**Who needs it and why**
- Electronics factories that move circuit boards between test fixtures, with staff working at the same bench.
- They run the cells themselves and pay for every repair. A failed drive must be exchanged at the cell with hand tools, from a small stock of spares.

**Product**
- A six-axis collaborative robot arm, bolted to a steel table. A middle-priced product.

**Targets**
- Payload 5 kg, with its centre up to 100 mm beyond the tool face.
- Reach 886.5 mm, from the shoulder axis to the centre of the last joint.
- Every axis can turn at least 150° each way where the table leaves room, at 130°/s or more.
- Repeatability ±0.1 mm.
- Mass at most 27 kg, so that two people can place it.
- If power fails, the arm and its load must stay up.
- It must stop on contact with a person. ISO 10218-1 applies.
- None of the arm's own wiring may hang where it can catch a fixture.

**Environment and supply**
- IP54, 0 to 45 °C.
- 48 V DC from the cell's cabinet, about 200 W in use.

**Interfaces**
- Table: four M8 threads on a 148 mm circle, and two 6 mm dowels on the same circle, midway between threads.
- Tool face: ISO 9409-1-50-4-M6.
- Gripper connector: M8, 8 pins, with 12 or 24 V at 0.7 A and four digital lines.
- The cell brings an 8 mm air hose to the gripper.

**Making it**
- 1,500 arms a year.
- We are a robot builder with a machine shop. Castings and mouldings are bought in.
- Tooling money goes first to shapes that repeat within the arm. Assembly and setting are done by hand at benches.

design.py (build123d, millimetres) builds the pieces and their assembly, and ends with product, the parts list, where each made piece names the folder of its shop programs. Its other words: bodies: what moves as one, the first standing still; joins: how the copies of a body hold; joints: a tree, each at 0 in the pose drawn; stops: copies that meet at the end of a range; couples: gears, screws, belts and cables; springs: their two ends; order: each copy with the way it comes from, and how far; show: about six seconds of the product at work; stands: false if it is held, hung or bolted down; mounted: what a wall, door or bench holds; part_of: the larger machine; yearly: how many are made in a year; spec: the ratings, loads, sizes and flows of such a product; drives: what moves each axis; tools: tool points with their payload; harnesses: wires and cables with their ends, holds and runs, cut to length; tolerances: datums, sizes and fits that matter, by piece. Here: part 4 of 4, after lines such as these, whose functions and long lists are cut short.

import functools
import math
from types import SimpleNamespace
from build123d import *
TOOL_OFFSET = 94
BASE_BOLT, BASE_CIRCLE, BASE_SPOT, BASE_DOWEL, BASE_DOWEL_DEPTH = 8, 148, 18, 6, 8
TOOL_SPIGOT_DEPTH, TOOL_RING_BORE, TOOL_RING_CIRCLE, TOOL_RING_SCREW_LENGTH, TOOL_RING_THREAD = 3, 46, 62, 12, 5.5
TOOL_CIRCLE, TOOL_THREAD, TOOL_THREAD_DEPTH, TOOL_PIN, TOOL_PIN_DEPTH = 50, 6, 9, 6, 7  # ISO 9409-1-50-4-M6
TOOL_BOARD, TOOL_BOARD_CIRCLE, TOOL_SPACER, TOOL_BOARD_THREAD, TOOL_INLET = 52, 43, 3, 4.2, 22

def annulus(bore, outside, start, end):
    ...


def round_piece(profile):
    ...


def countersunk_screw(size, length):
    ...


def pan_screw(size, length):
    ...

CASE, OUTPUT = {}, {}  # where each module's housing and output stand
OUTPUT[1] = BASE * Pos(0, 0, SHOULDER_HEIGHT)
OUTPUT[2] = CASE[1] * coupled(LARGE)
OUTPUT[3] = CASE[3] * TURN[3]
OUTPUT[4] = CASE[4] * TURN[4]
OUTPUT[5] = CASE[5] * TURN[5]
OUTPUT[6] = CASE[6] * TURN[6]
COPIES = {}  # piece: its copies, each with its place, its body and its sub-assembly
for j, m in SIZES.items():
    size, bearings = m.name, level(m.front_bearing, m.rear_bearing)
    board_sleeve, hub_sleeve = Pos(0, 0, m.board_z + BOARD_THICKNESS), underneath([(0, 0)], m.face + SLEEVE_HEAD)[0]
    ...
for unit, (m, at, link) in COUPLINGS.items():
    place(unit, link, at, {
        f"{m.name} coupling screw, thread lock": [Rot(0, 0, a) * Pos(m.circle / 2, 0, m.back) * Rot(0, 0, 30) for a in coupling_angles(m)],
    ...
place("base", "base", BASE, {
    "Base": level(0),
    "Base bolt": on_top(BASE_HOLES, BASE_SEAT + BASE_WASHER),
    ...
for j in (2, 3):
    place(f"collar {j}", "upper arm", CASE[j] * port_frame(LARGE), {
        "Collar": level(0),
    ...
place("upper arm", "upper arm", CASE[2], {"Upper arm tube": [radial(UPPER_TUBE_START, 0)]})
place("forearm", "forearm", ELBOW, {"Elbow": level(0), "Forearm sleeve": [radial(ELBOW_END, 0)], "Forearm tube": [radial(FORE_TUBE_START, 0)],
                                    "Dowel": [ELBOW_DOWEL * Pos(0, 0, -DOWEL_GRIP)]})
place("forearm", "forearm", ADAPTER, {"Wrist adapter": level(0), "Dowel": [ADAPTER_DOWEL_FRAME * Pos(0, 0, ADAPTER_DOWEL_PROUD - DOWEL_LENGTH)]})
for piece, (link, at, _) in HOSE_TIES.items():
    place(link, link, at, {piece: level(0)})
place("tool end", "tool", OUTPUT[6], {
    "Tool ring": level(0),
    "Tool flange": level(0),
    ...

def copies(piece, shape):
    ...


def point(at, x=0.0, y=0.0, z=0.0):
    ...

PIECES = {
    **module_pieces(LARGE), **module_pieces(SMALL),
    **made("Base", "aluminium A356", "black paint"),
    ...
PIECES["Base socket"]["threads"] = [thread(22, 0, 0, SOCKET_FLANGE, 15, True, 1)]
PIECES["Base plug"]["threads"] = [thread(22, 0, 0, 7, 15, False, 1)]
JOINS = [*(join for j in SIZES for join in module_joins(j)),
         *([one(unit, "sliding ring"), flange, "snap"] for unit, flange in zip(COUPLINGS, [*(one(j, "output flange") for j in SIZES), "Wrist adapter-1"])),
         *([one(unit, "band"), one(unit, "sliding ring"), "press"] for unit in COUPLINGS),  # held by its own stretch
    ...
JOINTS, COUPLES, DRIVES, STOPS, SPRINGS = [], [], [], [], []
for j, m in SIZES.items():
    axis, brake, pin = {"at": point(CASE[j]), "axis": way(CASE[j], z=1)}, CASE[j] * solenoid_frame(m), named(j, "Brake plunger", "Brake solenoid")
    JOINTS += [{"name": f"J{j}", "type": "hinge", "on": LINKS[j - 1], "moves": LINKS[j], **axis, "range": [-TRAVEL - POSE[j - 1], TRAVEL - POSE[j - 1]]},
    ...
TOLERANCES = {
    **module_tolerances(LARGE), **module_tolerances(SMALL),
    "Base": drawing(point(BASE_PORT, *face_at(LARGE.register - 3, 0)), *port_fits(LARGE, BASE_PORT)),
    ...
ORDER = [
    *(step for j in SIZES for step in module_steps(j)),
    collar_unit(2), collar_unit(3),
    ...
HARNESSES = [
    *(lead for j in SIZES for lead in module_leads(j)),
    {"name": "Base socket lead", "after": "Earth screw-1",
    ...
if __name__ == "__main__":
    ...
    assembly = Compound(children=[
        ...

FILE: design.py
        *copies("Tool ring screw, thread lock", countersunk_screw(2, TOOL_RING_SCREW_LENGTH)),  # Tool ring screw, thread lock
        *copies("Tool board spacer", round_piece(annulus(2.2, 4, 0, TOOL_SPACER))),  # Tool board spacer
        *copies("Tool board screw, thread lock", pan_screw(2, 8)),  # Tool board screw, thread lock
    ])

product = {
    "name": "Six-axis collaborative robot arm, 5 kg",
    "yearly": 1500,
    "pieces": PIECES,
    "bodies": {body: [c.name for each in COPIES.values() for c in each if c.body == body] for body in ["base", *(joint["moves"] for joint in JOINTS)]},
    "joins": JOINS, "joints": JOINTS, "couples": COUPLES, "drives": DRIVES, "stops": STOPS, "springs": SPRINGS,
    "tools": [{"on": "Tool flange-1", "at": point(OUTPUT[6], z=-TOOL_OFFSET), "payload_kg": 5}],
    "harnesses": HARNESSES,
    "tolerances": TOLERANCES,
    "order": ORDER,
    "show": [
        {"move": {"J1": 0, "J2": 32, "J3": -5, "J4": 27, "J5": 0, "J6": 0}, "seconds": 1},
        {"move": {"J1": 0, "J2": 0, "J3": -10, "J4": -10, "J5": 0, "J6": 0}, "seconds": 0.8},
        {"move": {"J1": -100, "J2": 10, "J3": -45, "J4": 55, "J5": -70, "J6": -90}, "seconds": 1.4},
        {"move": {"J1": 80, "J2": 15, "J3": -20, "J4": -5, "J5": 0, "J6": 90}, "seconds": 1.8},
        {"move": {"J1": 80, "J2": 45, "J3": -15, "J4": 30, "J5": 0, "J6": 90}, "seconds": 0.8},
        {"move": {"J1": 0, "J2": 0, "J3": 0, "J4": 0, "J5": 0, "J6": 0}, "seconds": 1.2}],
    "stands": False,
    "part_of": "circuit board test cell",
    "mounted": ["Base-1"],
    # IP54 rests on the gaskets, the sealing washers, the O-rings of coupling faces and mouths, and the output seals; bands and sliding rings keep dust off the screws.
    "spec": {"grams": 24000, "volts": 48, "watts": 200, "ip": 54, "celsius": [0, 45], "mates": [["Tool flange-1", f"PCD {TOOL_CIRCLE}"], ["Base-1", f"PCD {BASE_CIRCLE}"]]},
}
